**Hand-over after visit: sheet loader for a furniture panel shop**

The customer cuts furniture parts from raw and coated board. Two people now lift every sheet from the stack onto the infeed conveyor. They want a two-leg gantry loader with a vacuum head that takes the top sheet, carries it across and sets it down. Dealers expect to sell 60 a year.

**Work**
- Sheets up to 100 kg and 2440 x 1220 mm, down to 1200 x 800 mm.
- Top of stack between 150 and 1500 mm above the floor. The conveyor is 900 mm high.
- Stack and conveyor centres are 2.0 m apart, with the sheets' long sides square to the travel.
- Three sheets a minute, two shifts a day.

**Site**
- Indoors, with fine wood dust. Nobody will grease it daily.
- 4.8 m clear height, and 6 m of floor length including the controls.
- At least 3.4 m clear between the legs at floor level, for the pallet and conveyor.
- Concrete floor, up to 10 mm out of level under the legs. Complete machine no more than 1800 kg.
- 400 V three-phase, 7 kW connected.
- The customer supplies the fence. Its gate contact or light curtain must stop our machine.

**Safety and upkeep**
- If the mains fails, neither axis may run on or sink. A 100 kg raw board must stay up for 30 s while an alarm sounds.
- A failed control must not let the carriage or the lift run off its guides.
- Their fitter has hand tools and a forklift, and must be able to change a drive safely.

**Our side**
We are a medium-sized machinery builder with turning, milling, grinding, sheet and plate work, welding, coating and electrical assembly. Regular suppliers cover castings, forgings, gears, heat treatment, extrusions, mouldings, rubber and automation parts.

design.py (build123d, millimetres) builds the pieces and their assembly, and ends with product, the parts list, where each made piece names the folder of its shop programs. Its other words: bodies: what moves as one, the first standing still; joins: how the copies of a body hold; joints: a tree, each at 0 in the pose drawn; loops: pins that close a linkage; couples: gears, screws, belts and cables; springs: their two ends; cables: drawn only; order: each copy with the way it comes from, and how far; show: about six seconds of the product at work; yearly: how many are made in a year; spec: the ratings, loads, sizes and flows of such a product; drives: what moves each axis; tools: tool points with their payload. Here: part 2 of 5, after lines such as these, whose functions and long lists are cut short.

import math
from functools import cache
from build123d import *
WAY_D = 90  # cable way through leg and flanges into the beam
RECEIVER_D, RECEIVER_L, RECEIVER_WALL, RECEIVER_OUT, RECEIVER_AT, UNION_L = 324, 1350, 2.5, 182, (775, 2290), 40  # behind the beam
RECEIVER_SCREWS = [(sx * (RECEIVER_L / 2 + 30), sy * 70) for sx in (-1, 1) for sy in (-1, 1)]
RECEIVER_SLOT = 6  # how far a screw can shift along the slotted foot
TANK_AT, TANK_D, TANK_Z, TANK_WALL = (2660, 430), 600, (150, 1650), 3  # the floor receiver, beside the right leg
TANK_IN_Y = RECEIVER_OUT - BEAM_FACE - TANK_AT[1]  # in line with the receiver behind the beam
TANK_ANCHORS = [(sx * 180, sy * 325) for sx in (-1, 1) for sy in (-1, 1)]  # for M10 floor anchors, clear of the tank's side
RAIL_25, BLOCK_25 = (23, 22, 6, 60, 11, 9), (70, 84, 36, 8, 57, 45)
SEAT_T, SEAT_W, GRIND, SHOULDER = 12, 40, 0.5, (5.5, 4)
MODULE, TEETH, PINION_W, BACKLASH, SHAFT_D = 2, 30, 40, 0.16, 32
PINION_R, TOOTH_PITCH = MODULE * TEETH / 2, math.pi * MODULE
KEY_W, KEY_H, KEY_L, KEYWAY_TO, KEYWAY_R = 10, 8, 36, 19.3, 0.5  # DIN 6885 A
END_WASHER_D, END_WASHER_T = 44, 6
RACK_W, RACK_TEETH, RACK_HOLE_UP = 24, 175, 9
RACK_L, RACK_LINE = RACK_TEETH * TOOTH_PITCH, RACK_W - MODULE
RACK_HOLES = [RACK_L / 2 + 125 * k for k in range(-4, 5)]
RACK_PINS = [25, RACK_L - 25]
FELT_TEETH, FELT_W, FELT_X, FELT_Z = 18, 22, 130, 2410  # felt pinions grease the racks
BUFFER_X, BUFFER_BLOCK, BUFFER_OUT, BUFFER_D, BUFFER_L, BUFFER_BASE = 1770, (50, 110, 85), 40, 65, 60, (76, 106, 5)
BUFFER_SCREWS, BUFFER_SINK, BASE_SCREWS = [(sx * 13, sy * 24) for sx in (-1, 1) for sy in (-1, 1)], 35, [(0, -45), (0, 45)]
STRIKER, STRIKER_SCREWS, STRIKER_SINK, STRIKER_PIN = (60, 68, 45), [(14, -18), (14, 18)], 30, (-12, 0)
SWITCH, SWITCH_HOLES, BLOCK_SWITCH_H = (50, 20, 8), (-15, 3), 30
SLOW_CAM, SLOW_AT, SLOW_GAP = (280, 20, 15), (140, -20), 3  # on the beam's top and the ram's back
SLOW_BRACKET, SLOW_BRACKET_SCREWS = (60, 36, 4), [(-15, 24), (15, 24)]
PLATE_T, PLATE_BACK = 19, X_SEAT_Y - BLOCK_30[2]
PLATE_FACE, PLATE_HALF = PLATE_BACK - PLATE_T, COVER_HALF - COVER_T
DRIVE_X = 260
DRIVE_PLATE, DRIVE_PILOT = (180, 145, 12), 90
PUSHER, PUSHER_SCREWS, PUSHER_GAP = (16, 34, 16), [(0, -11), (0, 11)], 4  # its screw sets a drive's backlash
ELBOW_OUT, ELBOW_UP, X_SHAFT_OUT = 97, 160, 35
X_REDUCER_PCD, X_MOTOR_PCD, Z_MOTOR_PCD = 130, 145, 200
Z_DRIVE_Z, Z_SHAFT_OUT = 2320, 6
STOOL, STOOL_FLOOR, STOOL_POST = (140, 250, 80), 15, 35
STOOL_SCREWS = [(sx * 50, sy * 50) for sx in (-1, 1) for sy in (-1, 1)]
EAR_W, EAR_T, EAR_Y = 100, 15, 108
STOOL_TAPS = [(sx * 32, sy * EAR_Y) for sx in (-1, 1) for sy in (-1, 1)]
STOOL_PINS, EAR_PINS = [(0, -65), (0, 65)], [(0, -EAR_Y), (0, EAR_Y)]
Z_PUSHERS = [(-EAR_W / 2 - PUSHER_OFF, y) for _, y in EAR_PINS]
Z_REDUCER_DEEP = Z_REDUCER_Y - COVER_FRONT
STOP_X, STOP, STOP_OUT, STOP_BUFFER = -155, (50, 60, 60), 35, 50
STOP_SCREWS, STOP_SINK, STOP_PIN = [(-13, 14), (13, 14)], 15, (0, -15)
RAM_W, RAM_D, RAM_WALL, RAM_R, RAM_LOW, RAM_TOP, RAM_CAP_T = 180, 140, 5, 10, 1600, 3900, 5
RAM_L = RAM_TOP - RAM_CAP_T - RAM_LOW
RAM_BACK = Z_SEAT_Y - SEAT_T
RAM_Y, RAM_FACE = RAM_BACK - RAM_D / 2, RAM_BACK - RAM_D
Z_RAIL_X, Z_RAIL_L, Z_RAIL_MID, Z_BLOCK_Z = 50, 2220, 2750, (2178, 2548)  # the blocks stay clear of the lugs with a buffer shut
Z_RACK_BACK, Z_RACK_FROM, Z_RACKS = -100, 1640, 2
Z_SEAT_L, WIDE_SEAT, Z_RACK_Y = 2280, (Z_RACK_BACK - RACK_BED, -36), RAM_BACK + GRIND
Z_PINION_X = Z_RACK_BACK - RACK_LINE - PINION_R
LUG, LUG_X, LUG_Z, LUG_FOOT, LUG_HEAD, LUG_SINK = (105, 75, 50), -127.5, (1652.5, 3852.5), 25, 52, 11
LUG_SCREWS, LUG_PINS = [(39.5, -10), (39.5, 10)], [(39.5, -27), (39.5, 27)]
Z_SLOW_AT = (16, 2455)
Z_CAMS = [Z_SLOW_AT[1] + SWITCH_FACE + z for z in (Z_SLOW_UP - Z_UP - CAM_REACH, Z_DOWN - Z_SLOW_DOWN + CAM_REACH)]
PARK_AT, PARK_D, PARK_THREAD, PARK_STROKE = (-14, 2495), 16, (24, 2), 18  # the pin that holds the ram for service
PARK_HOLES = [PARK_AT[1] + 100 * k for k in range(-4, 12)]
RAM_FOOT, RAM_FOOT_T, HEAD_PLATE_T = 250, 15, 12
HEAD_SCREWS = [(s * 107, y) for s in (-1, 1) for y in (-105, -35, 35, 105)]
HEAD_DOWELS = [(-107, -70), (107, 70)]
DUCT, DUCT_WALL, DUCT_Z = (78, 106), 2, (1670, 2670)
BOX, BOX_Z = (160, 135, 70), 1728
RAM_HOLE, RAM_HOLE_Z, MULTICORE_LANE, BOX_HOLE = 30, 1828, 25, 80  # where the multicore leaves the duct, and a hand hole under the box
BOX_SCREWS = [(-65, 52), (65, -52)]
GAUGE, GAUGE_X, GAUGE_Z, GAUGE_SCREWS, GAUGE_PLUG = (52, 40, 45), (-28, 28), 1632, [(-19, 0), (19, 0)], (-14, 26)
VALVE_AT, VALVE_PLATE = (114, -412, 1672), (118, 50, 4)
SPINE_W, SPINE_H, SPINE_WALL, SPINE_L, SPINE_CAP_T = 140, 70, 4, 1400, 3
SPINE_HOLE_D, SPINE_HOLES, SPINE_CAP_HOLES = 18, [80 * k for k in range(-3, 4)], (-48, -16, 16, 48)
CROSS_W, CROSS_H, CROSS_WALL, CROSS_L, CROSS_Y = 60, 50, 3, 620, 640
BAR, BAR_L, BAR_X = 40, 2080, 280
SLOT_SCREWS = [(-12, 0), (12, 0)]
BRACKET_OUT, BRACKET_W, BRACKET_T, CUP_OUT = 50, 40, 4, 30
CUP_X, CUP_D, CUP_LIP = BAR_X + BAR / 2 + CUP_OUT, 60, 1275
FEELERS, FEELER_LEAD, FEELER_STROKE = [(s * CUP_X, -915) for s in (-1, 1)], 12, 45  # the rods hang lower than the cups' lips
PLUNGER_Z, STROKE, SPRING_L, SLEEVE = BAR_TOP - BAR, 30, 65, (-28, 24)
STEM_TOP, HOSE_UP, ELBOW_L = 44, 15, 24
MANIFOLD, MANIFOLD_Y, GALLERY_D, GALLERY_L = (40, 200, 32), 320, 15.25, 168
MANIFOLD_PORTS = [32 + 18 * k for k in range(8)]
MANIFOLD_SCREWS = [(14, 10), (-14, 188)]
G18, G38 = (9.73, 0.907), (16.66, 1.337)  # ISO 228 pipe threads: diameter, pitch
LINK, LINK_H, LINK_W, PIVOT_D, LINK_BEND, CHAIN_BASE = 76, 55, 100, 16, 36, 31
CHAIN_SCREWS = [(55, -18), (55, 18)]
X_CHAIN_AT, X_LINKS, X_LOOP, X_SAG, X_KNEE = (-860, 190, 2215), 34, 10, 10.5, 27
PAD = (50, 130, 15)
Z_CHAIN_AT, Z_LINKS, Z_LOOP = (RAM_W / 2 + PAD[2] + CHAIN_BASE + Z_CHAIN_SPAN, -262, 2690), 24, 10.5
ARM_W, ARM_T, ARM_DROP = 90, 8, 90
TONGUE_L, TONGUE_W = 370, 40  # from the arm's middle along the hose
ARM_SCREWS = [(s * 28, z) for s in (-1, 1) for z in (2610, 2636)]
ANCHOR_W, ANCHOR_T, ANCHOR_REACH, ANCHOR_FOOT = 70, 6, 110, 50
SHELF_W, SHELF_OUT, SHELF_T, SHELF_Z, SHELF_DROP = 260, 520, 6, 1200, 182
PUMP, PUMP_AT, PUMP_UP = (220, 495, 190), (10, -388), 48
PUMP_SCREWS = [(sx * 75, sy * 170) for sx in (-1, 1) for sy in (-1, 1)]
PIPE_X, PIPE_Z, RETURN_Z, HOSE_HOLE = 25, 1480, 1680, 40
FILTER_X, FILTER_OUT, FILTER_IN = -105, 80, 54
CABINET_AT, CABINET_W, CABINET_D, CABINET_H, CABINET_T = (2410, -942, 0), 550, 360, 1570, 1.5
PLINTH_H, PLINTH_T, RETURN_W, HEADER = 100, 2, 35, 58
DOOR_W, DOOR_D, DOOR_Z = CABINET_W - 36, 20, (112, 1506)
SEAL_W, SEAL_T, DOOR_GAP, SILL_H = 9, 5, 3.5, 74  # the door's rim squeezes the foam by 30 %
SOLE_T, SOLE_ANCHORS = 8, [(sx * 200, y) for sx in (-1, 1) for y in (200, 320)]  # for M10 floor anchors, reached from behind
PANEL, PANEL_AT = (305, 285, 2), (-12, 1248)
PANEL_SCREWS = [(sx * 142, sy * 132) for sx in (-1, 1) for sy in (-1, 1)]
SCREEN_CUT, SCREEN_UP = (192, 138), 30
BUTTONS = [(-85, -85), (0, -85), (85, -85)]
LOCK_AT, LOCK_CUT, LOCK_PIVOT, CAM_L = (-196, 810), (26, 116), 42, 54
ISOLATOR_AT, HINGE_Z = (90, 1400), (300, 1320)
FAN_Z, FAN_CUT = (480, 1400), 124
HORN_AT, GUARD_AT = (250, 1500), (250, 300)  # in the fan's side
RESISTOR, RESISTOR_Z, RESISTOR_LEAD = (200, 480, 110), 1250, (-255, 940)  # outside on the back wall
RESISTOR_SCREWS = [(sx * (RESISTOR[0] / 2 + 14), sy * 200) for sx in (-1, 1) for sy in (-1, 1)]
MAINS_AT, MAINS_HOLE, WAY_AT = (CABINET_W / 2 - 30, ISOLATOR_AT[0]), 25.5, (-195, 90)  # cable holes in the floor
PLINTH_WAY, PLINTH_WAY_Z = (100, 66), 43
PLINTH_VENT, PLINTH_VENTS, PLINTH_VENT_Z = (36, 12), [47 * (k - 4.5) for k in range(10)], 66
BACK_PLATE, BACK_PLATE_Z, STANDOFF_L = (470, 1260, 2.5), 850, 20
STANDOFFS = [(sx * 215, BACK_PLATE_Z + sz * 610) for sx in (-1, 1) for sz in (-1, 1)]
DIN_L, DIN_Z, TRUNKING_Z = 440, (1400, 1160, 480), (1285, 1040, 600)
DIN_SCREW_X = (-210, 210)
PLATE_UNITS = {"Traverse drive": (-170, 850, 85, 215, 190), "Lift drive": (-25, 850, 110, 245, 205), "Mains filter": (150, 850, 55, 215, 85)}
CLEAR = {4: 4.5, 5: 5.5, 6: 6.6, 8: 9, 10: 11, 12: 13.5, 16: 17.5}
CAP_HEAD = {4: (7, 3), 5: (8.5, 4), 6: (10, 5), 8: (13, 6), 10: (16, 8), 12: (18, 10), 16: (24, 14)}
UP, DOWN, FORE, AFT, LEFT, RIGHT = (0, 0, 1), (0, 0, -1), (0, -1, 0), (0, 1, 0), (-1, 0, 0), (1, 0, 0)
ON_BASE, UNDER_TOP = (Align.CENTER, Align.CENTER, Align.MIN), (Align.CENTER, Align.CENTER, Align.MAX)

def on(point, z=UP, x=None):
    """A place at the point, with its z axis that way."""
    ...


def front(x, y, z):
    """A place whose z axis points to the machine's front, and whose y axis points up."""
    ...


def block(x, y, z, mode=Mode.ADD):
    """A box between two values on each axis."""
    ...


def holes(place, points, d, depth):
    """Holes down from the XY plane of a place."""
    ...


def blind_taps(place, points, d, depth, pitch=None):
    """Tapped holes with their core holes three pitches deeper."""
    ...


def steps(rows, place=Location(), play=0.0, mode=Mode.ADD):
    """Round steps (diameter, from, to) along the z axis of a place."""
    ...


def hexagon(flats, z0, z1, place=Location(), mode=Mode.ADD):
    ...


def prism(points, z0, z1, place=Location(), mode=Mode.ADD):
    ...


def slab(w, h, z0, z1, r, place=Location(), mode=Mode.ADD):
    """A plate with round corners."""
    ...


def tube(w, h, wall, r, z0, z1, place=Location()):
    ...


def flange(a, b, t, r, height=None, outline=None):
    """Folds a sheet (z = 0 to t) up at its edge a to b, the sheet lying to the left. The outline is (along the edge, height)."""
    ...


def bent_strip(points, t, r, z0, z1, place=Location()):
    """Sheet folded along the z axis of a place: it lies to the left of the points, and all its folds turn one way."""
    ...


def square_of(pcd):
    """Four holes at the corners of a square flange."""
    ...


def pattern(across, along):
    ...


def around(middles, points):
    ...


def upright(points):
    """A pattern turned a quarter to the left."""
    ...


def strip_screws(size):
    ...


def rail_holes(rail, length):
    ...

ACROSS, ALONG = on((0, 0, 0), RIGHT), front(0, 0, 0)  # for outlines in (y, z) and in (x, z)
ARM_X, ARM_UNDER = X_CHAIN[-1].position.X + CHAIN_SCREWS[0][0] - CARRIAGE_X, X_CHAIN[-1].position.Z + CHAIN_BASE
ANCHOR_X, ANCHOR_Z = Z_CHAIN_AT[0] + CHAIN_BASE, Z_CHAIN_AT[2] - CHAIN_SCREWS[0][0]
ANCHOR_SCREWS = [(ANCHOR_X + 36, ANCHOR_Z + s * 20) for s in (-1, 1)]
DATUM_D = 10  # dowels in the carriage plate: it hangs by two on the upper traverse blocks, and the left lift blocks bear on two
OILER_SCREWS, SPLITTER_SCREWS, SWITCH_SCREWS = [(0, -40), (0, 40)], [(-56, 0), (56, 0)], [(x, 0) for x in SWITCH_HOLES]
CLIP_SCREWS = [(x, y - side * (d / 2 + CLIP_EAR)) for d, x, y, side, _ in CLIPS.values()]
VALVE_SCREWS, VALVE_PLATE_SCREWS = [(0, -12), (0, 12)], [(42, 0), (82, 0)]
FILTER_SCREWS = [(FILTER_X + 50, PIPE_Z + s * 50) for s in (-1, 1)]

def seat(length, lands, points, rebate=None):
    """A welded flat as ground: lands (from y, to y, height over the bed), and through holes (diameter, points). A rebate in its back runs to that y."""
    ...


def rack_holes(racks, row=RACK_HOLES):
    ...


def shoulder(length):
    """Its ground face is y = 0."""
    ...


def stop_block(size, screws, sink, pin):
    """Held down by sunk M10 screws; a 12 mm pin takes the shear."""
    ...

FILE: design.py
def make_drive_stool():
    """Holds the lift reducer off the carriage plate."""
    w, h, out = STOOL
    with BuildPart() as part:
        Box(w, h, out, align=ON_BASE)
        block((-w, w), (STOOL_POST - h / 2, h / 2 - STOOL_POST), (STOOL_FLOOR, out), Mode.SUBTRACT)
        holes(Pos(0, 0, STOOL_FLOOR), STOOL_SCREWS, CLEAR[10], STOOL_FLOOR)
        holes(Pos(0, 0, STOOL_FLOOR), STOOL_PINS, 10, STOOL_FLOOR)
        blind_taps(Pos(0, 0, out), STOOL_TAPS, 10, 26)
        blind_taps(Pos(0, 0, out), around(Z_PUSHERS, PUSHER_SCREWS), 6, 12)
        holes(Pos(0, 0, out), EAR_PINS, 10, 26)  # deep enough to drive the pins on through the ears
    return part.part


def gear(teeth, bore):
    """Involute teeth with a tooth on +x."""
    pitch_r = MODULE * teeth / 2
    base, root, tip = pitch_r * math.cos(math.radians(20)), pitch_r - 1.25 * MODULE, pitch_r + MODULE
    involute = lambda r: math.sqrt((r / base) ** 2 - 1) - math.acos(base / r)
    half = lambda r: (TOOTH_PITCH - 2 * BACKLASH) / 4 / pitch_r + involute(pitch_r) - involute(max(r, base))
    polar = lambda r, a: (r * math.cos(a), r * math.sin(a))
    radii, turn = [base + (tip - base) * k / 4 for k in range(5)], 2 * math.pi / teeth
    with BuildSketch(mode=Mode.PRIVATE) as outline:
        with BuildLine():
            for a in (turn * k for k in range(teeth)):
                Line(polar(root, a - half(base)), polar(base, a - half(base)))
                Spline(*[polar(r, a - half(r)) for r in radii])
                ThreePointArc(polar(tip, a - half(tip)), polar(tip, a), polar(tip, a + half(tip)))
                Spline(*[polar(r, a + half(r)) for r in reversed(radii)])
                Line(polar(base, a + half(base)), polar(root, a + half(base)))
                ThreePointArc(polar(root, a + half(base)), polar(root, a + turn / 2), polar(root, a + turn - half(base)))
        make_face()
        Circle(bore / 2, mode=Mode.SUBTRACT)
    return outline.sketch


def make_pinion():
    """The keyway is under a tooth."""
    with BuildPart() as part:
        extrude(gear(TEETH, SHAFT_D), amount=PINION_W)
        chamfer([e for e in part.edges().filter_by(GeomType.CIRCLE) if e.radius == SHAFT_D / 2], 0.8)
        slab(KEYWAY_TO, KEY_W, 0, PINION_W, KEYWAY_R, Pos(KEYWAY_TO / 2, 0), Mode.SUBTRACT)
    return part.part


def make_end_washer():
    """Countersunk for ISO 10642 M8."""
    with BuildPart() as part:
        Cylinder(END_WASHER_D / 2, END_WASHER_T, align=UNDER_TOP)
        chamfer(part.edges().filter_by(GeomType.CIRCLE).sort_by(Axis.Z)[-1], 1)
        CounterSinkHole(CLEAR[8] / 2, 9, counter_sink_angle=90)
    return part.part


def make_lift_stop():
    with BuildPart() as part:
        stop_block(STOP, STOP_SCREWS, STOP_SINK, STOP_PIN)
        blind_taps(on((0, STOP[1] / 2, STOP_OUT), AFT), [(0, 0)], 8, 18)
    return part.part


def make_striker():
    """Flush with the carriage plate's edge, so that the buffer is met on its whole face."""
    with BuildPart() as part:
        stop_block(STRIKER, STRIKER_SCREWS, STRIKER_SINK, STRIKER_PIN)
    return part.part


def make_jack_block():
    """Its screw pushes a drive toward +x, into its rack."""
    with BuildPart() as part:
        Box(*PUSHER, align=ON_BASE)
        holes(Pos(0, 0, PUSHER[2]), PUSHER_SCREWS, CLEAR[6], PUSHER[2])
        holes(on((-PUSHER[0] / 2, 0, PUSHER[2] / 2), LEFT), [(0, 0)], 8, PUSHER[0])
    return part.part


def make_switch_bracket():
    """Holds the slow-down switch over the beam. Upside down: its top is z = 0, and the carriage plate's back y = 0."""
    (w, drop, t), reach = SLOW_BRACKET, SLOW_AT[1] - PLATE_BACK
    with BuildPart() as part:
        block((-w / 2, w / 2), (2 * t, reach + SWITCH[1]), (0, t))
        flange((-w / 2, 2 * t), (w / 2, 2 * t), t, t, drop)
        holes(front(0, 0, 0), SLOW_BRACKET_SCREWS, CLEAR[6], t)
        holes(on((0, reach, t), UP, LEFT), SWITCH_SCREWS, 4, t)
    return part.part


def make_chain_arm():
    """Reaches over the beam to the traverse chain, and holds the leads off the beam. Upside down: its top is z = 0, and the carriage plate's back y = 0."""
    t, r, half, reach = ARM_T, 12, ARM_W / 2, X_CHAIN_AT[1] - PLATE_BACK
    with BuildPart() as part:
        block((-half, half), (r + t, reach + LINK_W / 2), (0, t))
        slab(TONGUE_L, TONGUE_W, 0, t, 5, Pos(-TONGUE_L / 2, reach))
        fillet(part.edges().filter_by(Axis.Z).sort_by_distance((-half, reach, 0))[:2], t)
        flange((-half, r + t), (half, r + t), t, r, ARM_DROP)
        holes(front(0, 0, 0), [(x, ARM_UNDER + t - z) for x, z in ARM_SCREWS], CLEAR[8], t)
        holes(Pos(0, reach, t), [(0, y) for _, y in CHAIN_SCREWS], 6, t)
        holes(Pos(0, -PLATE_BACK, t), [(-x, y) for x, y in CLIP_SCREWS], 6, t)
    return part.part


def make_chain_anchor():
    """The lift chain's fixed end is screwed to its face z = 0; y = 0 lies on the carriage plate."""
    t, r, half = ANCHOR_T, 8, ANCHOR_W / 2
    with BuildPart() as part:
        block((-half, half), (r + t, ANCHOR_REACH), (0, t))
        flange((-half, r + t), (half, r + t), t, r, ANCHOR_FOOT)
        holes(front(0, 0, 0), [(z - ANCHOR_Z, x - ANCHOR_X) for x, z in ANCHOR_SCREWS], CLEAR[8], t)
        holes(Pos(0, PLATE_FACE - Z_CHAIN_AT[1], t), [(0, y) for _, y in CHAIN_SCREWS], 6, t)
    return part.part


# ---- Ram ----

def make_ram():
    """z as on the machine."""
    with BuildPart() as part:
        tube(RAM_W, RAM_D, RAM_WALL, RAM_R, RAM_LOW, RAM_LOW + RAM_L)
        face, side = front(0, -RAM_D / 2, 0), on((RAM_W / 2, -RAM_Y, 0), RIGHT)
        holes(face, [(x, BOX_Z + z) for x, z in BOX_SCREWS], 5, RAM_WALL)
        holes(face, around([(x, GAUGE_Z) for x in GAUGE_X], GAUGE_SCREWS), 4, RAM_WALL)
        holes(face, [(0, BOX_Z)], BOX_HOLE, RAM_WALL)
        back = on((0, RAM_D / 2, 0), AFT, LEFT)
        holes(back, [(-PARK_AT[0], z) for z in PARK_HOLES], PARK_D + 2, RAM_WALL)
        holes(back, around([(-Z_SLOW_AT[0], z) for z in Z_CAMS], upright(strip_screws(SLOW_CAM))), 5, RAM_WALL)
        holes(side, [(VALVE_AT[1] + y, VALVE_AT[2]) for y, _ in VALVE_PLATE_SCREWS], 5, RAM_WALL)
        holes(side, [(Z_CHAIN_AT[1] - MULTICORE_LANE, RAM_HOLE_Z)], RAM_HOLE, RAM_WALL)
    return part.part


def make_ram_cap():
    with BuildPart() as part:
        slab(RAM_W - 3, RAM_D - 3, 0, RAM_CAP_T, RAM_R - 1.5)
    return part.part


def make_ram_foot():
    with BuildPart() as part:
        slab(RAM_FOOT, RAM_FOOT, 0, RAM_FOOT_T, 8)
        holes(Pos(0, 0, RAM_FOOT_T), HEAD_SCREWS, 12, RAM_FOOT_T)
        holes(Pos(0, 0, RAM_FOOT_T), HEAD_DOWELS, 10, RAM_FOOT_T)
    return part.part


WIDE_SEAT_LANDS = [(WIDE_SEAT[0], -Z_RAIL_X - RAIL_25[0] / 2, GRIND), (-Z_RAIL_X - RAIL_25[0] / 2, WIDE_SEAT[1], 0)]


def lugs_on_seat(points):
    return [(z + dz - Z_RAIL_MID, LUG_X + dx) for z in LUG_Z for dx, dz in points]


def rack_on_seat(row):
    return [(Z_RACK_FROM + z - Z_RAIL_MID, Z_RACK_BACK - RACK_HOLE_UP) for z in rack_holes(Z_RACKS, row)]


def make_ram_seat():
    """The right rail is set from the left one."""
    return seat(Z_SEAT_L, [(-SEAT_W / 2, SEAT_W / 2, 0)], [(6, rail_holes(RAIL_25, Z_RAIL_L))])


def make_wide_ram_seat():
    """Carries the left rail and the stop lugs on its face, and the rack in a rebate behind its overhang; y is the ram's x."""
    rail = [(x, -Z_RAIL_X) for x, _ in rail_holes(RAIL_25, Z_RAIL_L)]
    return seat(Z_SEAT_L, WIDE_SEAT_LANDS, [(6, rail + rack_on_seat(RACK_HOLES + RACK_PINS)), (10, lugs_on_seat(LUG_SCREWS + LUG_PINS))], Z_RACK_BACK)


def make_ram_shoulder():
    return shoulder(Z_SEAT_L)


def make_stop_lug():
    """z = 0 bears on the seat; the head reaches round the rack and covers the whole buffer."""
    (w, h, deep), top = LUG, Pos(0, 0, LUG_FOOT)
    with BuildPart() as part:
        Box(w, h, LUG_FOOT, align=ON_BASE)
        block((-w / 2, LUG_HEAD - w / 2), (-h / 2, h / 2), (LUG_FOOT - deep, 0))
        holes(top, LUG_SCREWS, CLEAR[10], LUG_FOOT)
        holes(top, LUG_SCREWS, 18, LUG_SINK)
        holes(top, LUG_PINS, 10, LUG_FOOT)
    return part.part


def make_duct():
    with BuildPart() as part:
        tube(*DUCT, DUCT_WALL, 2 * DUCT_WALL, *DUCT_Z)
        holes(on((-DUCT[0] / 2, -MULTICORE_LANE, RAM_HOLE_Z), LEFT), [(0, 0)], RAM_HOLE, DUCT_WALL)
    return part.part


def make_chain_pad():
    """Welded to the ram under the lift chain's moving end."""
    with BuildPart() as part:
        block((-PAD[0] / 2, PAD[0] / 2), (-40, PAD[1] - 40), (-PAD[2], 0))
        holes(Location(), [(0, y) for _, y in CHAIN_SCREWS], 6, PAD[2])
    return part.part


def make_valve_plate():
    w, h, t = VALVE_PLATE
    with BuildPart() as part:
        slab(w, h, 0, t, 5, Pos(w / 2 - 25, 0))
        holes(Pos(0, 0, t), VALVE_PLATE_SCREWS + VALVE_SCREWS, CLEAR[5], t)
    return part.part


# ---- Head ----

def make_head_plate():
    with BuildPart() as part:
        slab(RAM_FOOT, RAM_FOOT, 0, HEAD_PLATE_T, 8)
        holes(Pos(0, 0, HEAD_PLATE_T), HEAD_SCREWS, CLEAR[12], HEAD_PLATE_T)
        holes(Pos(0, 0, HEAD_PLATE_T), HEAD_DOWELS, 10, HEAD_PLATE_T)
    return part.part


def make_spine():
    with BuildPart() as part:
        tube(SPINE_W, SPINE_H, SPINE_WALL, 2 * SPINE_WALL, -SPINE_L / 2, SPINE_L / 2, front(0, 0, 0))
        for s in (-1, 1):
            holes(on((s * SPINE_W / 2, 0, 0), (s, 0, 0)), [(y, 0) for y in SPINE_HOLES], SPINE_HOLE_D, SPINE_WALL)
            holes(Pos(0, 0, SPINE_H / 2), [(s * x, s * (MANIFOLD_Y + y)) for x, y in MANIFOLD_SCREWS], 4, SPINE_WALL)
    return part.part


def make_spine_cap():
    with BuildPart() as part:
        slab(SPINE_W - 2, SPINE_H - 2, 0, SPINE_CAP_T, 2 * SPINE_WALL - 1)
        holes(Pos(0, 0, SPINE_CAP_T), [(x, 0) for x in SPINE_CAP_HOLES], SPINE_HOLE_D, SPINE_CAP_T)
    return part.part


def make_cross_tube():
    """The cup bars' screws sit inside it, under holes for the key."""
    with BuildPart() as part:
        tube(CROSS_W, CROSS_H, CROSS_WALL, 2 * CROSS_WALL, -CROSS_L / 2, CROSS_L / 2, on((0, 0, 0), RIGHT))
        points = [(s * BAR_X, y) for s in (-1, 1) for y, _ in SLOT_SCREWS]
        holes(Pos(0, 0, CROSS_H / 2), points, 14, CROSS_WALL)
        holes(Pos(0, 0, CROSS_WALL - CROSS_H / 2), points, CLEAR[6], CROSS_WALL)
    return part.part


def bar_section():
    """Outline and corner voids of a 40 x 40 profile with 8 mm slots."""
    slot = [(BAR / 2, 4.1), (15.7, 4.1), (15.7, 10), (13, 10), (8, 5)]
    side = [(BAR / 2, 1.5 - BAR / 2), *[(x, -y) for x, y in slot], *reversed(slot), (BAR / 2, BAR / 2 - 1.5)]
    quarter = lambda points, k: [[(x, y), (-y, x), (-x, -y), (y, -x)][k] for x, y in points]
    return [p for k in range(4) for p in quarter(side, k)], [quarter([(12.5, 12.5), (17.8, 12.5), (17.8, 17.8), (12.5, 17.8)], k) for k in range(4)]


BAR_CORE_D = 6.8


def make_cup_bar():
    outline, voids = bar_section()
    with BuildPart() as part:
        prism(outline, -BAR_L / 2, BAR_L / 2)
        for void in voids:
            prism(void, -BAR_L / 2, BAR_L / 2, mode=Mode.SUBTRACT)
        holes(Pos(0, 0, BAR_L / 2), [(0, 0)], BAR_CORE_D, BAR_L)
    return part.part


def make_cup_bracket():
    """Cut from angle; its heel lies along the cup bar's lower outer edge."""
    t = BRACKET_T
    with BuildPart() as part:
        prism([(0, 0), (BRACKET_OUT, 0), (BRACKET_OUT, t), (t, t), (t, BAR), (0, BAR)], -BRACKET_W / 2, BRACKET_W / 2, front(0, 0, 0))
        holes(Pos(CUP_OUT, 0, t), [(0, 0)], 16.5, t)
        holes(on((t, 0, BAR / 2), RIGHT), SLOT_SCREWS, CLEAR[6], t)
    return part.part


def make_manifold():
    """A G3/8 inlet at y = 0 and eight G1/8 ports in each side."""
    w, length, h = MANIFOLD
    with BuildPart() as part:
        block((-w / 2, w / 2), (0, length), (0, h))
        holes(front(0, 0, h / 2), [(0, 0)], GALLERY_D, GALLERY_L)
        holes(front(0, 0, h / 2), [(0, 0)], G38[0], 14)
        holes(on((w / 2, 0, h / 2), RIGHT), [(y, 0) for y in MANIFOLD_PORTS], 8.8, w)
        for s in (-1, 1):
            holes(on((s * w / 2, 0, h / 2), (s, 0, 0)), [(y, 0) for y in MANIFOLD_PORTS], G18[0], 10)
        holes(Pos(0, 0, h), MANIFOLD_SCREWS, CLEAR[4], h)
    return part.part


# ---- Cabinet ----

def make_cabinet_shell():
    """Sides and back, with a return flange at each side of the door."""
    half, t = CABINET_W / 2, CABINET_T
    with BuildPart() as part:
        bent_strip([(half - RETURN_W, 0), (half, 0), (half, CABINET_D), (-half, CABINET_D), (-half, 0), (RETURN_W - half, 0)], t, t, PLINTH_H + PLINTH_T, CABINET_H - t)
        holes(on((half, *ISOLATOR_AT), RIGHT), [(0, 0)], 22.5, t)
        holes(on((t - half, 0, 0), RIGHT), [HORN_AT, GUARD_AT], 22.5, t)
        back = front(0, CABINET_D - t, 0)
        holes(back, STANDOFFS, 8.75, t)
        holes(back, around([(0, RESISTOR_Z)], RESISTOR_SCREWS), CLEAR[6], t)
        holes(back, [RESISTOR_LEAD], 20, t)
        for z in FAN_Z:
            slab(FAN_CUT, FAN_CUT, -t, 0, 2, on((-half, 110, z), LEFT), Mode.SUBTRACT)
    return part.part


def make_cabinet_roof():
    """Upside down, with the header over the door."""
    half, t = CABINET_W / 2, CABINET_T
    with BuildPart() as part:
        block((-half, half), (2 * t - DOOR_D, CABINET_D), (0, t))
        flange((-half, 2 * t - DOOR_D), (half, 2 * t - DOOR_D), t, t, HEADER)
    return part.part


def make_cabinet_floor():
    with BuildPart() as part:
        slab(CABINET_W, CABINET_D + DOOR_D, 0, PLINTH_T, 2 * PLINTH_T, Pos(0, (CABINET_D - DOOR_D) / 2))
        holes(Pos(0, 0, PLINTH_T), [WAY_AT], WAY_D, PLINTH_T)
        holes(Pos(0, 0, PLINTH_T), [MAINS_AT], MAINS_HOLE, PLINTH_T)
    return part.part


def make_plinth():
    half, t = CABINET_W / 2, PLINTH_T
    with BuildPart() as part:
        bent_strip([(80 - half, CABINET_D), (-half, CABINET_D), (-half, -DOOR_D), (half, -DOOR_D), (half, CABINET_D), (half - 80, CABINET_D)], t, t, 0, PLINTH_H)
        for x in PLINTH_VENTS:
            slab(*PLINTH_VENT, -t, 0, 4, front(x, -DOOR_D, PLINTH_VENT_Z), Mode.SUBTRACT)
        slab(*PLINTH_WAY, -t, 0, 15, on((-half, WAY_AT[1], PLINTH_WAY_Z), LEFT), Mode.SUBTRACT)
    return part.part


def make_plinth_sole():
    """The cabinet is anchored through it."""
    with BuildPart() as part:
        slab(CABINET_W - 2 * PLINTH_T, CABINET_D + DOOR_D - 2 * PLINTH_T, 0, SOLE_T, 2 * PLINTH_T, Pos(0, (CABINET_D - DOOR_D) / 2))
        holes(Pos(0, 0, SOLE_T), SOLE_ANCHORS, 12, SOLE_T)
    return part.part


def make_sill():
    """Joins the return flanges above and below the doorway."""
    with BuildPart() as part:
        Box(CABINET_W - 2 * RETURN_W, SILL_H, CABINET_T, align=ON_BASE)
    return part.part


def panel_cuts(place, t, wider=0):
    slab(SCREEN_CUT[0] + wider, SCREEN_CUT[1] + wider, -t, 0, 2, place * Pos(0, SCREEN_UP), Mode.SUBTRACT)
    holes(place, BUTTONS, 22.5, t)
    holes(place, PANEL_SCREWS, CLEAR[4], t)


def make_door():
    """Seen from inside: its front is z = 0. The corners are welded shut, and drawn open as folded"""
    t = CABINET_T
    x, low, high = DOOR_W / 2 - 2 * t, DOOR_Z[0] + 2 * t, DOOR_Z[1] - 2 * t
    corners = [(-x, low), (x, low), (x, high), (-x, high)]
    with BuildPart() as part:
        prism(corners, 0, t)
        for a, b in zip(corners, corners[1:] + corners[:1]):
            flange(a, b, t, t, DOOR_D - DOOR_GAP)
        panel_cuts(Pos(-PANEL_AT[0], PANEL_AT[1], t), t, 12)
        slab(*LOCK_CUT, 0, t, 2, Pos(-LOCK_AT[0], LOCK_AT[1]), Mode.SUBTRACT)
    return part.part


def make_operator_panel():
    with BuildPart() as part:
        slab(*PANEL[:2], 0, PANEL[2], 4)
        panel_cuts(Pos(0, 0, PANEL[2]), PANEL[2])
    return part.part


def back_plate_taps():
    return {4: [(x, z) for x in DIN_SCREW_X for z in DIN_Z + TRUNKING_Z], 5: [(x, z + s * (h / 2 + 9)) for x, z, _, h, _ in PLATE_UNITS.values() for s in (-1, 1)]}


def make_mounting_plate():
    """Tapped in the sheet, as such plates are: three turns of thread bear 2 kN, and no screw here carries over 50 N."""
    w, h, t = BACK_PLATE
    with BuildPart() as part:
        slab(w, h, 0, t, 5, Pos(0, BACK_PLATE_Z))
        holes(Pos(0, 0, t), STANDOFFS, CLEAR[6] + 0.4, t)
        for d, points in back_plate_taps().items():
            holes(Pos(0, 0, t), points, d, t)
    return part.part


# ---- Bought: fasteners ----

EARTH_LUG_END, STUD_COLLAR = (22, 0, 3.6), 3


@cache
def make_cap_screw(d, length):
    with BuildPart() as part:
        steps([(d, -length, 0), (CAP_HEAD[d][0], 0, d)])
        hexagon(CAP_HEAD[d][1], 0.45 * d, d, mode=Mode.SUBTRACT)
    return part.part


@cache
def make_button_screw(d, length):
    head, high = {4: (7.6, 2.2), 5: (9.5, 2.75), 6: (10.5, 3.3)}[d]
    with BuildPart() as part:
        steps([(d, -length, 0), (head, 0, 0.4 * high)])
        with Locations((0, 0, 0.4 * high)):
            Cone(head / 2, head / 4, 0.6 * high, align=ON_BASE)
        hexagon(CAP_HEAD[d][1] - 1, 0.4 * high, high, mode=Mode.SUBTRACT)
    return part.part


def make_end_screw():
    with BuildPart() as part:
        steps([(8, -25, 0)])
        Cone(4, 8.96, 4.96, align=UNDER_TOP)
        hexagon(5, -3, 0, mode=Mode.SUBTRACT)
    return part.part


def make_levelling_screw():
    with BuildPart() as part:
        steps([(16, -50, 0)])
        hexagon(24, 0, 10)
    return part.part


@cache
def make_nut(d, flats, high):
    with BuildPart() as part:
        hexagon(flats, 0, high)
        holes(Pos(0, 0, high), [(0, 0)], d, high)
    return part.part


@cache
def make_ring(outer, inner, high):
    """A washer, a ring nut, or a coil spring at its fitted length."""
    with BuildPart() as part:
        Cylinder(outer / 2, high, align=ON_BASE)
        Cylinder(inner / 2, high, align=ON_BASE, mode=Mode.SUBTRACT)
    return part.part


@cache
def make_spring_pin(d, length):
    """As driven in, with its slit shut; it is 0.5 larger when free."""
    with BuildPart() as part:
        Cylinder(d / 2 + 0.02, length, align=ON_BASE)
        chamfer(part.edges().filter_by(GeomType.CIRCLE), d / 12)
        Cylinder(0.3 * d, length, align=ON_BASE, mode=Mode.SUBTRACT)
    return part.part


def key_shape(z):
    with BuildSketch(on((SHAFT_D / 2 - 5, 0, z), RIGHT, UP)) as outline:
        SlotOverall(KEY_L, KEY_W)
    return outline.sketch


def make_key():
    """Placed as its pinion is."""
    with BuildPart() as part:
        extrude(key_shape(PINION_W / 2), amount=KEY_H)
        chamfer(part.faces().sort_by(Axis.X)[-1].edges(), KEYWAY_R)
    return part.part


def make_slot_nut():
    """z = 0 is the profile's face."""
    with BuildPart() as part:
        block((-20, 20), (-6.7, 6.7), (-9.3, -4.3))
        block((-20, 20), (-3.9, 3.9), (-4.3, -1))
        holes(Location(), SLOT_SCREWS, 6, 10)
    return part.part


def make_standoff():
    with BuildPart() as part:
        steps([(8.75, 0, STANDOFF_L)])
        holes(Pos(0, 0, STANDOFF_L), [(0, 0)], 6, STANDOFF_L)
    return part.part


def make_earth_stud():
    """Welded on before coating, and capped while it is coated: the lug lies on its bare collar."""
    with BuildPart() as part:
        steps([(14, 0, STUD_COLLAR), (6, STUD_COLLAR, STUD_COLLAR + 12)])
    return part.part


def make_dowel():
    with BuildPart() as part:
        Cylinder(DATUM_D / 2, 24, align=ON_BASE)
        chamfer(part.edges().filter_by(GeomType.CIRCLE), 0.5)
    return part.part


def make_cover_pin():
    """Slotted pan head screw with a shoulder, DIN 923."""
    with BuildPart() as part:
        steps([(5, -7, 0), (7, 0, 3), (11, 3, 5.7)])
        block((-6, 6), (-0.6, 0.6), (4.4, 6), Mode.SUBTRACT)
    return part.part


def make_earth_nut():
    with BuildPart() as part:
        hexagon(10, 0, 5.2)
        steps([(9, 5.2, 7)])
        holes(Pos(0, 0, 7), [(0, 0)], 6, 7)
    return part.part


def make_earth_lug():
    """Its wire leaves to +x."""
    with BuildPart() as part:
        steps([(12, 0, 1)])
        block((0, 14), (-3, 3), (0, 1))
        steps([(7, 10, EARTH_LUG_END[0])], on((0, 0, EARTH_LUG_END[2]), RIGHT))
        holes(Pos(0, 0, 1), [(0, 0)], 6.4, 1)
    return part.part


# ---- Bought: guides and racks ----

def rail_section(rail, play=0.0):
    w, h = rail[0] / 2 + play, rail[1] + play
    side = [(w, 0), (w, h - 15 - play), (w - 3, h - 12 - play), (w - 3, h - 9 - 2 * play), (w, h - 6 - 2 * play), (w, h - 2), (w - 2, h)]
    return [*side, *[(-y, z) for y, z in reversed(side)]]

def profile_rail(rail, length):
    with BuildPart() as part:
        prism(rail_section(rail), -length / 2, length / 2, on((0, 0, 0), RIGHT))
        chamfer([e for face in part.faces().filter_by(Axis.X) for e in face.edges()], 0.8)
        holes(Pos(0, 0, rail[1]), rail_holes(rail, length), rail[2] + 1, rail[1])
        holes(Pos(0, 0, rail[1]), rail_holes(rail, length), rail[4], rail[5])
    return part.part


def guide_block(rail, size):
    """A flanged ball block with end seals and a grease nipple; z = 0 is the rail's seat."""
    w, length, high, d, across, along = size
    body = w / 2 - 15
    with BuildPart() as part:
        block((-length / 2, length / 2), (-body, body), (6, high - 1))
        block((13 - length / 2, length / 2 - 13), (-w / 2, w / 2), (high - 1.6 * d, high))
        steps([(7, length / 2, length / 2 + 9)], on((0, 0, high - 7), RIGHT))
        prism(rail_section(rail, 0.03), -length, length, on((0, 0, 0), RIGHT), Mode.SUBTRACT)
        holes(Pos(0, 0, high), pattern(across, along), d, 1.6 * d)
    return part.part


def rack(lengths):
    """A matched set, end to end. Its back is y = 0 and its teeth point to +y; it starts and ends in the middle of a gap."""
    lean, end, screws = math.tan(math.radians(20)) * MODULE, lengths * RACK_L, [(x, RACK_HOLE_UP) for x in rack_holes(lengths)]
    tooth = [(TOOTH_PITCH / 4 - 1.25 * lean, -1.25), (TOOTH_PITCH / 4 + lean, 1), (3 * TOOTH_PITCH / 4 - lean, 1), (3 * TOOTH_PITCH / 4 + 1.25 * lean, -1.25)]
    teeth = [(k * TOOTH_PITCH + x, RACK_LINE + y * MODULE) for k in range(lengths * RACK_TEETH) for x, y in tooth]
    with BuildPart() as part:
        prism([(0, 0), (end, 0), (end, teeth[0][1]), *reversed(teeth), (0, teeth[0][1])], -RACK_W, 0)
        holes(Location(), screws, 7, RACK_W)
        holes(Location(), screws, 11, 7)
        holes(Location(), [(x, RACK_HOLE_UP) for x in rack_holes(lengths, RACK_PINS)], 6, RACK_W)
    return part.part


def make_felt_pinion():
    with BuildPart() as part:
        extrude(gear(FELT_TEETH, 10.1), amount=FELT_W)
    return part.part


def felt_axle(reach):
    """Screwed into the carriage plate; grease enters its hexagon and leaves under the felt, which starts at that height."""
    with BuildPart() as part:
        hexagon(13, 0, reach - 0.2)
        steps([(8, -12, 0), (10, 0, reach + FELT_W + 0.2), (16, reach + FELT_W + 0.2, reach + FELT_W + 2)])
    return part.part


# ---- Bought: drives; bearings, windings, brake, encoders and teeth stay inside them ----

X_ROTOR = [(22, -50, 0), (25, 0, 30), (68, 30, 150), (20, 150, 235), (84, 175, 183)]
Z_ROTOR = [(35, -58, 0), (40, 0, 25), (104, 25, 115), (30, 115, 130), (110, 130, 140), (20, 140, 185)]  # shaft, magnets, brake disc, encoder end
X_ROTOR_KEY, Z_ROTOR_KEY = (6, 2.5), (10, 3)  # DIN 6885
X_INPUT, X_INPUT_AT = [(40, -20, 85), (56, 85, 145), (40, 145, ELBOW_UP - 6)], on((0, 0, ELBOW_OUT), AFT)
X_OUTPUT = [(40, -X_SHAFT_OUT, 15), (84, 15, ELBOW_OUT - 21)]
Z_INPUT = [(20, 5, 15), (28, 15, 38), (50, 42, Z_REDUCER_DEEP - 6), (20, 38, 42)]
Z_LAYSHAFT = [(16, 5, 95), (84, 15, 38), (20, 50, 85)]
Z_OUTPUT = [(40, -Z_SHAFT_OUT, 12), (32, 12, 95), (100, 50, 85)]
Z_OFFSET, Z_CENTRES = Z_PINION_X + DRIVE_X, (56.5, 60.5)
LAYSHAFT_X = (Z_CENTRES[1] ** 2 - Z_CENTRES[0] ** 2 + Z_OFFSET ** 2) / (2 * Z_OFFSET)
Z_INPUT_AT, Z_LAYSHAFT_AT = Pos(-Z_OFFSET, 0), Pos(-LAYSHAFT_X, math.sqrt(Z_CENTRES[1] ** 2 - LAYSHAFT_X ** 2))
X_PLUGS, Z_PLUGS = [(0, 125, 34), (0, 178, 24)], [(-8, 150, 38), (26, 62, 24)]  # power and encoder: across, along, diameter


def shaft(rows):
    with BuildPart() as part:
        steps(rows)
    return part.part


def rotor(rows, key):
    """With its parallel key: width, and height over the shaft."""
    d, end, _ = rows[0]
    with BuildPart() as part:
        steps(rows)
        block((0, d / 2 + key[1]), (-key[0] / 2, key[0] / 2), (end + 3, -10))
    return part.part


def input_shaft(rows, motor, key, flange_z):
    """Hollow and keyed for the motor's shaft."""
    d, end, _ = motor[0]
    with BuildPart() as part:
        steps(rows)
        steps([(d + 0.02, end - 2, 0)], Pos(0, 0, flange_z), mode=Mode.SUBTRACT)
        block((0, d / 2 + key[1] + 0.3), (-key[0] / 2, key[0] / 2), (flange_z + end - 2, flange_z), Mode.SUBTRACT)
    return part.part


def output_shaft(rows):
    """With a key seat and an M8 centre thread; it ends 1 short of the pinion's face."""
    shoulder = rows[0][1]
    with BuildPart() as part:
        steps([*rows, (SHAFT_D - 0.02, shoulder - PINION_W + 1, shoulder)])
        extrude(key_shape(shoulder - PINION_W / 2), amount=KEY_H, mode=Mode.SUBTRACT)
        holes(on((0, 0, shoulder - PINION_W + 1), DOWN), [(0, 0)], 8, 22)
    return part.part


def servo_case(size, flange_t, pilot, pcd, screw, stator, cap, inside, plugs, plug_out):
    half, cut = size / 2 - 2, size * 0.27
    with BuildPart() as part:
        slab(size, size, 0, flange_t, 6)
        octagon = [(half, cut - half), (half, half - cut), (half - cut, half), (cut - half, half)]
        prism([*octagon, *[(-x, -y) for x, y in octagon]], flange_t, stator)
        steps([(pilot, -3, 0), (cap[0], stator, cap[1])])
        chamfer(part.edges().filter_by(GeomType.CIRCLE).sort_by(Axis.Z)[-1], 10)
        steps([(0.2 * size, cap[1], cap[1] + 1.5)])
        for turn in (Rot(0, 0, 90 * k) for k in range(4)):
            for y in (-0.14 * size, 0, 0.14 * size):  # cooling grooves
                slab(6, 6, flange_t + 8, stator - 22, 1, turn * Pos(half, y), Mode.SUBTRACT)
            slab(3, size, stator - 16, stator - 14.5, 1, turn * Pos(half, 0), Mode.SUBTRACT)  # seam of the end shield
        holes(Pos(0, 0, cap[1]), square_of(cap[0] - 36), 9, 4)  # the encoder cap's sunk screws
        for across, along, d in plugs:
            steps([(d + 6, half - 25, half + 8), (d, half + 8, half + plug_out)], on((across, 0, along), AFT))
        steps(inside, play=0.05, mode=Mode.SUBTRACT)
        holes(Pos(0, 0, flange_t), square_of(pcd), CLEAR[screw], flange_t)
    return part.part


def make_traverse_motor():
    return servo_case(130, 12, 110, X_MOTOR_PCD, 8, 195, (100, 260), X_ROTOR, X_PLUGS, 28)


def make_lift_motor():
    return servo_case(180, 18, 114.3, Z_MOTOR_PCD, 12, 135, (160, 200), Z_ROTOR, Z_PLUGS, 42)


def make_traverse_reducer():
    """Right-angle planetary reducer, frame 115: output to -z, motor flange to +y."""
    with BuildPart() as part:
        slab(115, 115, 0, 16, 6)
        steps([(DRIVE_PILOT - 0.03, -8, 0), (110, 16, 42)])
        slab(115, 115, 40, ELBOW_OUT + 57, 12)
        steps([(104, 50, ELBOW_UP - 16)], X_INPUT_AT)
        slab(130, 130, ELBOW_UP - 16, ELBOW_UP, 6, X_INPUT_AT)
        steps([(110.04, ELBOW_UP - 5, ELBOW_UP)], X_INPUT_AT, mode=Mode.SUBTRACT)
        steps([*X_INPUT, (30, ELBOW_UP - 8, ELBOW_UP)], X_INPUT_AT, 0.05, Mode.SUBTRACT)
        steps(X_OUTPUT, play=0.05, mode=Mode.SUBTRACT)
        holes(Pos(0, 0, 16), square_of(X_REDUCER_PCD), 8, 16)
        holes(X_INPUT_AT * Pos(0, 0, ELBOW_UP), square_of(X_MOTOR_PCD), 8, 16)
    return part.part


def make_lift_reducer():
    """Flat two-stage helical reducer: output to -z at the origin, motor flange on +z; its slotted ears are pinned once the backlash is set."""
    with BuildPart() as part:
        slab(180, 180, 0, Z_REDUCER_DEEP, 6, Z_INPUT_AT)
        prism([(90 - Z_OFFSET, -55), (0, -55), (0, 55), (90 - Z_OFFSET, 55)], 0, 100)
        steps([(110, 0, 100)])
        with BuildSketch(Z_INPUT_AT):
            RectangleRounded(EAR_W, STOOL[1], 6)
            with Locations(*STOOL_TAPS):
                SlotCenterToCenter(4, CLEAR[10], mode=Mode.SUBTRACT)
        extrude(amount=EAR_T)
        holes(Z_INPUT_AT * Pos(0, 0, EAR_T), EAR_PINS, 10, EAR_T)
        steps([(114.34, Z_REDUCER_DEEP - 5, Z_REDUCER_DEEP)], Z_INPUT_AT, mode=Mode.SUBTRACT)
        for rows, place in (([*Z_INPUT, (42, 90, Z_REDUCER_DEEP)], Z_INPUT_AT), (Z_LAYSHAFT, Z_LAYSHAFT_AT), (Z_OUTPUT, Location())):
            steps(rows, place, 0.05, Mode.SUBTRACT)
        holes(Z_INPUT_AT * Pos(0, 0, Z_REDUCER_DEEP), square_of(Z_MOTOR_PCD), 12, 24)
    return part.part


# ---- Bought: chains ----

def cheeks(pivot, toward, outer):
    """A link's two side plates at one pivot: outer ones grip the pins, inner ones turn on them."""
    near, far = (LINK_W / 2 - 5.8, LINK_W / 2) if outer else (LINK_W / 2 - 12, LINK_W / 2 - 6)
    for z in ((near, far), (-far, -near)):
        block((pivot, pivot + toward * (LINK - LINK_H / 2 - 0.5)), (-LINK_H / 2, LINK_H / 2), z)
        steps([(LINK_H, *z)], Pos(pivot, 0))
        steps([(PIVOT_D + (0 if outer else 0.3), *z)], Pos(pivot, 0), mode=Mode.SUBTRACT)


def make_chain_link():
    with BuildPart() as part:
        cheeks(0, 1, True)
        cheeks(LINK, -1, False)
        middle = (LINK_H / 2 + 0.5, LINK - LINK_H / 2 - 0.5)
        block(middle, (-LINK_H / 2, LINK_H / 2), (-LINK_W / 2, LINK_W / 2))
        block(middle, (5 - LINK_H / 2, LINK_H / 2 - 5), (12 - LINK_W / 2, LINK_W / 2 - 12), Mode.SUBTRACT)
    return part.part


def chain_end(way):
    """The bracket at the moving (1) or the fixed (-1) end, with a comb that the cables are tied to."""
    with BuildPart() as part:
        cheeks(0, way, way > 0)
        span = (way * 32, way * 70)
        block(span, (-CHAIN_BASE, LINK_H / 2), (-LINK_W / 2, LINK_W / 2))
        block(span, (3 - CHAIN_BASE, LINK_H / 2), (12 - LINK_W / 2, LINK_W / 2 - 12), Mode.SUBTRACT)
        for z in range(-32, 33, 16):
            block((way * 70, way * 88), (-CHAIN_BASE, 3 - CHAIN_BASE), (z - 4, z + 4))
        for x, z in CHAIN_SCREWS:
            holes(on((way * x, 3 - CHAIN_BASE, z), AFT), [(0, 0)], CLEAR[6], 3)
    return part.part


def make_chain_pin():
    with BuildPart() as part:
        steps([(PIVOT_D, -12, 0.5)])
    return part.part


# ---- Bought: vacuum ----

STEM_D, FITTING_L = 10, 28
BRANCH_DROP, BRANCH_X, BRANCH_L = 58, 12, 40  # the valve's two outlets stay in front of the carriage's cover
STEM_END = SLEEVE[0] - SPRING_L - 14


def make_plunger_sleeve():
    """z = 0 bears under the bracket; the bore's flat keeps the stem from turning."""
    with BuildPart() as part:
        steps([(16, *SLEEVE)])
        hexagon(22, -7, 0)
        steps([(STEM_D + 0.1, *SLEEVE)], mode=Mode.SUBTRACT)
        block((4.05, 6), (-4, 4), SLEEVE)
    return part.part


def make_plunger_stem():
    """Hollow, with a G1/8 port at each end; the hexagon is the spring's seat."""
    collar = SLEEVE[0] - SPRING_L
    with BuildPart() as part:
        steps([(STEM_D, collar, SLEEVE[1])])
        block((4, 6), (-4, 4), (collar, SLEEVE[1]), Mode.SUBTRACT)
        steps([(14, SLEEVE[1], STEM_TOP)])
        hexagon(17, STEM_END, collar)
        steps([(5, STEM_END, STEM_TOP), (G18[0], STEM_TOP - 9, STEM_TOP), (G18[0], STEM_END, STEM_END + 9)], mode=Mode.SUBTRACT)
    return part.part


def make_hose_elbow():
    """A swivel push-in elbow; its hose leaves to -x."""
    branch = on((0, 0, HOSE_UP), LEFT)
    with BuildPart() as part:
        steps([(G18[0], -0.65 * G18[0], 0), (13, 5, HOSE_UP + 7)])
        hexagon(13, 0, 5)
        steps([(13, 0, ELBOW_L)], branch)
        steps([(5, -G18[0], HOSE_UP + 3.5)], mode=Mode.SUBTRACT)
        steps([(6, 0, ELBOW_L)], branch, mode=Mode.SUBTRACT)
    return part.part


def make_cup():
    """Placed as its plunger is, and vulcanised onto its insert."""
    top, lip = STEM_END - 5, CUP_LIP - PLUNGER_Z
    with BuildPart() as part:
        with BuildSketch(Plane.XZ):
            Polygon((6, top), (11, top), (12, top - 6), (22, lip + 10), (CUP_D / 2, lip + 1.5), (CUP_D / 2, lip), (CUP_D / 2 - 2, lip), (19, lip + 7), (14, top - 14), (6, top - 14), align=None)
        revolve(axis=Axis.Z)
    return part.part


def make_cup_insert():
    """Screws into the stem; its plate carries the cup from inside."""
    with BuildPart() as part:
        hexagon(17, STEM_END - 5, STEM_END)
        steps([(G18[0], 0, 0.65 * G18[0]), (12, -19, -5), (28, -21, -19)], Pos(0, 0, STEM_END))
        steps([(5, -21, G18[0])], Pos(0, 0, STEM_END), mode=Mode.SUBTRACT)
    return part.part


def make_valve_insert():
    """A cup insert with a valve that the sheet opens: its pin, drawn shut, hangs 2 below the cup's lip."""
    with BuildPart() as part:
        add(make_cup_insert())
        steps([(4, CUP_LIP - 2 - PLUNGER_Z, STEM_END - 18), (7, STEM_END - 18, STEM_END - 10)])
    return part.part


def make_feeler():
    """The housing of the switch that finds the top of the stack, with its rod's guide; z = 0 bears on the bracket."""
    with BuildPart() as part:
        block((-13, 20), (-20, 20), (0, 42))
        steps([(16, -32, 62)])
        steps([(8.1, -32, 0)], mode=Mode.SUBTRACT)
        block((-4.55, 4.55), (-4.55, 4.55), (0, 6 + FEELER_STROKE), Mode.SUBTRACT)
    return part.part


def make_feeler_rod():
    with BuildPart() as part:
        steps([(8, CUP_LIP - FEELER_LEAD - PLUNGER_Z - BRACKET_T, 0)])
        fillet(part.edges().sort_by(Axis.Z)[0], 3)
        block((-4.5, 4.5), (-4.5, 4.5), (0, 6))
    return part.part


@cache
def make_fitting(thread, body, length, bore):
    with BuildPart() as part:
        steps([(thread, -0.65 * thread, 0), (body, 5, length)])
        hexagon(max(body, thread + 3), 0, 5)
        steps([(bore, -thread, length)], mode=Mode.SUBTRACT)
    return part.part


def make_receiver():
    """A welded tank with a hose union in each end, on two feet, one of them slotted."""
    axis, half = on((0, 0, RECEIVER_OUT), RIGHT), RECEIVER_L / 2

    def shell(inset):
        with BuildPart(mode=Mode.PRIVATE) as body:
            steps([(RECEIVER_D - 2 * inset, inset - half, half - inset)], axis)
            fillet(body.edges().filter_by(GeomType.CIRCLE), 80 - inset)
        return body.part

    with BuildPart() as part:
        add(shell(0))
        for s in (-1, 1):
            block((s * (half - 150), s * (half + 50)), (-90, 90), (0, 6))
            for y in (-50, 50):
                block((s * (half - 150), s * (half - 85)), (y - 3, y + 3), (6, 60))
            hexagon(32, *sorted((s * (half - 1), s * (half + UNION_L))), axis)
        add(shell(RECEIVER_WALL), mode=Mode.SUBTRACT)
        steps([(19, -half - UNION_L, half + UNION_L)], axis, mode=Mode.SUBTRACT)
        holes(Pos(0, 0, 6), RECEIVER_SCREWS[:2], CLEAR[8], 6)
        with BuildSketch():
            with Locations(*RECEIVER_SCREWS[2:]):
                SlotCenterToCenter(RECEIVER_SLOT, CLEAR[8])
        extrude(amount=6, mode=Mode.SUBTRACT)
    return part.part


def make_floor_receiver():
    """A standing tank on two anchored bars, with a hose union in its top and one in its side toward the leg."""
    low, high = TANK_Z
    unions = [Pos(0, TANK_IN_Y, high), on((-TANK_D / 2, 0, PIPE_Z), LEFT)]

    def shell(inset):
        with BuildPart(mode=Mode.PRIVATE) as body:
            steps([(TANK_D - 2 * inset, low + inset, high - inset)])
            fillet(body.edges().filter_by(GeomType.CIRCLE), 120 - inset)
        return body.part

    with BuildPart() as part:
        add(shell(0))
        for s in (-1, 1):
            block((s * 140, s * 220), (-350, 350), (0, 8))
            block((s * 147, s * 153), (-90, 90), (8, low + 2))
        for union in unions:
            hexagon(32, -2, UNION_L, union)
        add(shell(TANK_WALL), mode=Mode.SUBTRACT)
        for union in unions:
            steps([(19, -5, UNION_L)], union, mode=Mode.SUBTRACT)
        holes(Pos(0, 0, 8), TANK_ANCHORS, 12, 8)
    return part.part


def make_valve():
    """3/2 solenoid valve: a hose union above, a push-in branch elbow below, the vent's silencer in front, its face to -x."""
    with BuildPart() as part:
        block((-20, 20), (-20, 20), (-28, 28))
        hexagon(36, 28, 38)
        steps([(22, 38, 48), (24, -BRANCH_DROP, -28)])
        hexagon(32, 48, 62)
        slab(2 * BRANCH_X + 24, 24, -13, 13, 10, front(0, 0, -BRANCH_DROP))
        steps([(18, 20, 38)], ALONG)
        steps([(16, 20, 45)], on((0, 0, 0), RIGHT))
        steps([(15, -BRANCH_DROP, 62)], mode=Mode.SUBTRACT)
        slab(2 * BRANCH_X + 14, 14, -8, 8, 5, front(0, 0, -BRANCH_DROP), Mode.SUBTRACT)
        for outlet in (front(s * BRANCH_X, 0, -BRANCH_DROP) for s in (-1, 1)):
            steps([(22, 13, BRANCH_L)], outlet)
            steps([(12, 0, BRANCH_L)], outlet, mode=Mode.SUBTRACT)
        holes(on((-20, 0, 0), LEFT), VALVE_SCREWS, 5, 9)
    return part.part


def make_valve_coil():
    with BuildPart() as part:
        slab(42, 42, 45, 88, 10, on((0, 0, 0), RIGHT))
    return part.part


def make_pump():
    """Dry vane pump in its sound cover, on two skids; z = 0 is the shelf."""
    w, length, h = PUMP
    with BuildPart() as part:
        block((-w / 2, w / 2), (-length / 2, length / 2), (PUMP_UP, PUMP_UP + h))
        chamfer(part.edges().filter_by(Axis.Y), 18)
        block((-w / 2, 6 - w / 2), (85, 97), (PUMP_UP, PUMP_UP + h), Mode.SUBTRACT)
        for s in (-1, 1):
            block((s * 55, s * 95), (-215, 215), (0, 12))
            block((s * 55, s * 80), (-190, 190), (12, PUMP_UP))
        steps([(130, 0, 3)], on((-w / 2, -10, PUMP_UP + h / 2), LEFT))
        for k in range(4):
            block((-70, 70), (-length / 2, 6 - length / 2), (PUMP_UP + 22 + 16 * k, PUMP_UP + 30 + 16 * k), Mode.SUBTRACT)
        holes(on((0, 0, 0), DOWN), PUMP_SCREWS, 8, 18)
    return part.part


def make_pump_elbow():
    x, y, z = PIPE_X - PUMP_AT[0], -85, PIPE_Z - SHELF_Z
    with BuildPart() as part:
        steps([(36, PUMP_UP + PUMP[2], z + 18)], Pos(x, y))
        steps([(28, 0, 31)], on((x, y, z), AFT))
        hexagon(32, 31, 45, on((x, y, z), AFT))
    return part.part


def make_pump_knob():
    with BuildPart() as part:
        steps([(40, 0, 14)], front(0, -PUMP[1] / 2, PUMP_UP + 122))
    return part.part


def make_filter():
    """z = 0 is the leg's back, and y = 0 the inlet's height; the outlet points up."""
    with BuildPart() as part:
        block((-62, 20), (-62, 62), (0, 4))
        block((-30, 20), (-25, 25), (4, FILTER_OUT))
        steps([(84, -28, 28), (74, -135, -28), (22, 28, 48)], on((0, 0, FILTER_OUT), AFT))
        hexagon(32, 48, 62, on((0, 0, FILTER_OUT), AFT))
        hexagon(32, 30, FILTER_IN, on((0, 0, FILTER_OUT), LEFT))
        holes(Pos(0, 0, 4), [(FILTER_X - x, z - PIPE_Z) for x, z in FILTER_SCREWS], CLEAR[6], 4)
    return part.part


# ---- Bought: stops, switches, small parts ----

def make_lift_buffer():
    with BuildPart() as part:
        steps([(STOP_BUFFER, 0, STOP_BUFFER)])
        chamfer(part.edges().sort_by(Axis.Z)[-1], STOP_BUFFER / 10)
        steps([(8, -16, 0)])
    return part.part


def make_traverse_buffer():
    """Foamed onto a base with a steel core."""
    t = BUFFER_BASE[2]
    with BuildPart() as part:
        steps([(BUFFER_D, t, t + BUFFER_L)])
        chamfer(part.edges().sort_by(Axis.Z)[-1], BUFFER_D / 10)
        slab(*BUFFER_BASE[:2], 0, t, 5)
        holes(Pos(0, 0, t), BASE_SCREWS, CLEAR[6], t)
    return part.part


PARK_NOSE = RAM_BACK + 6 - PLATE_BACK
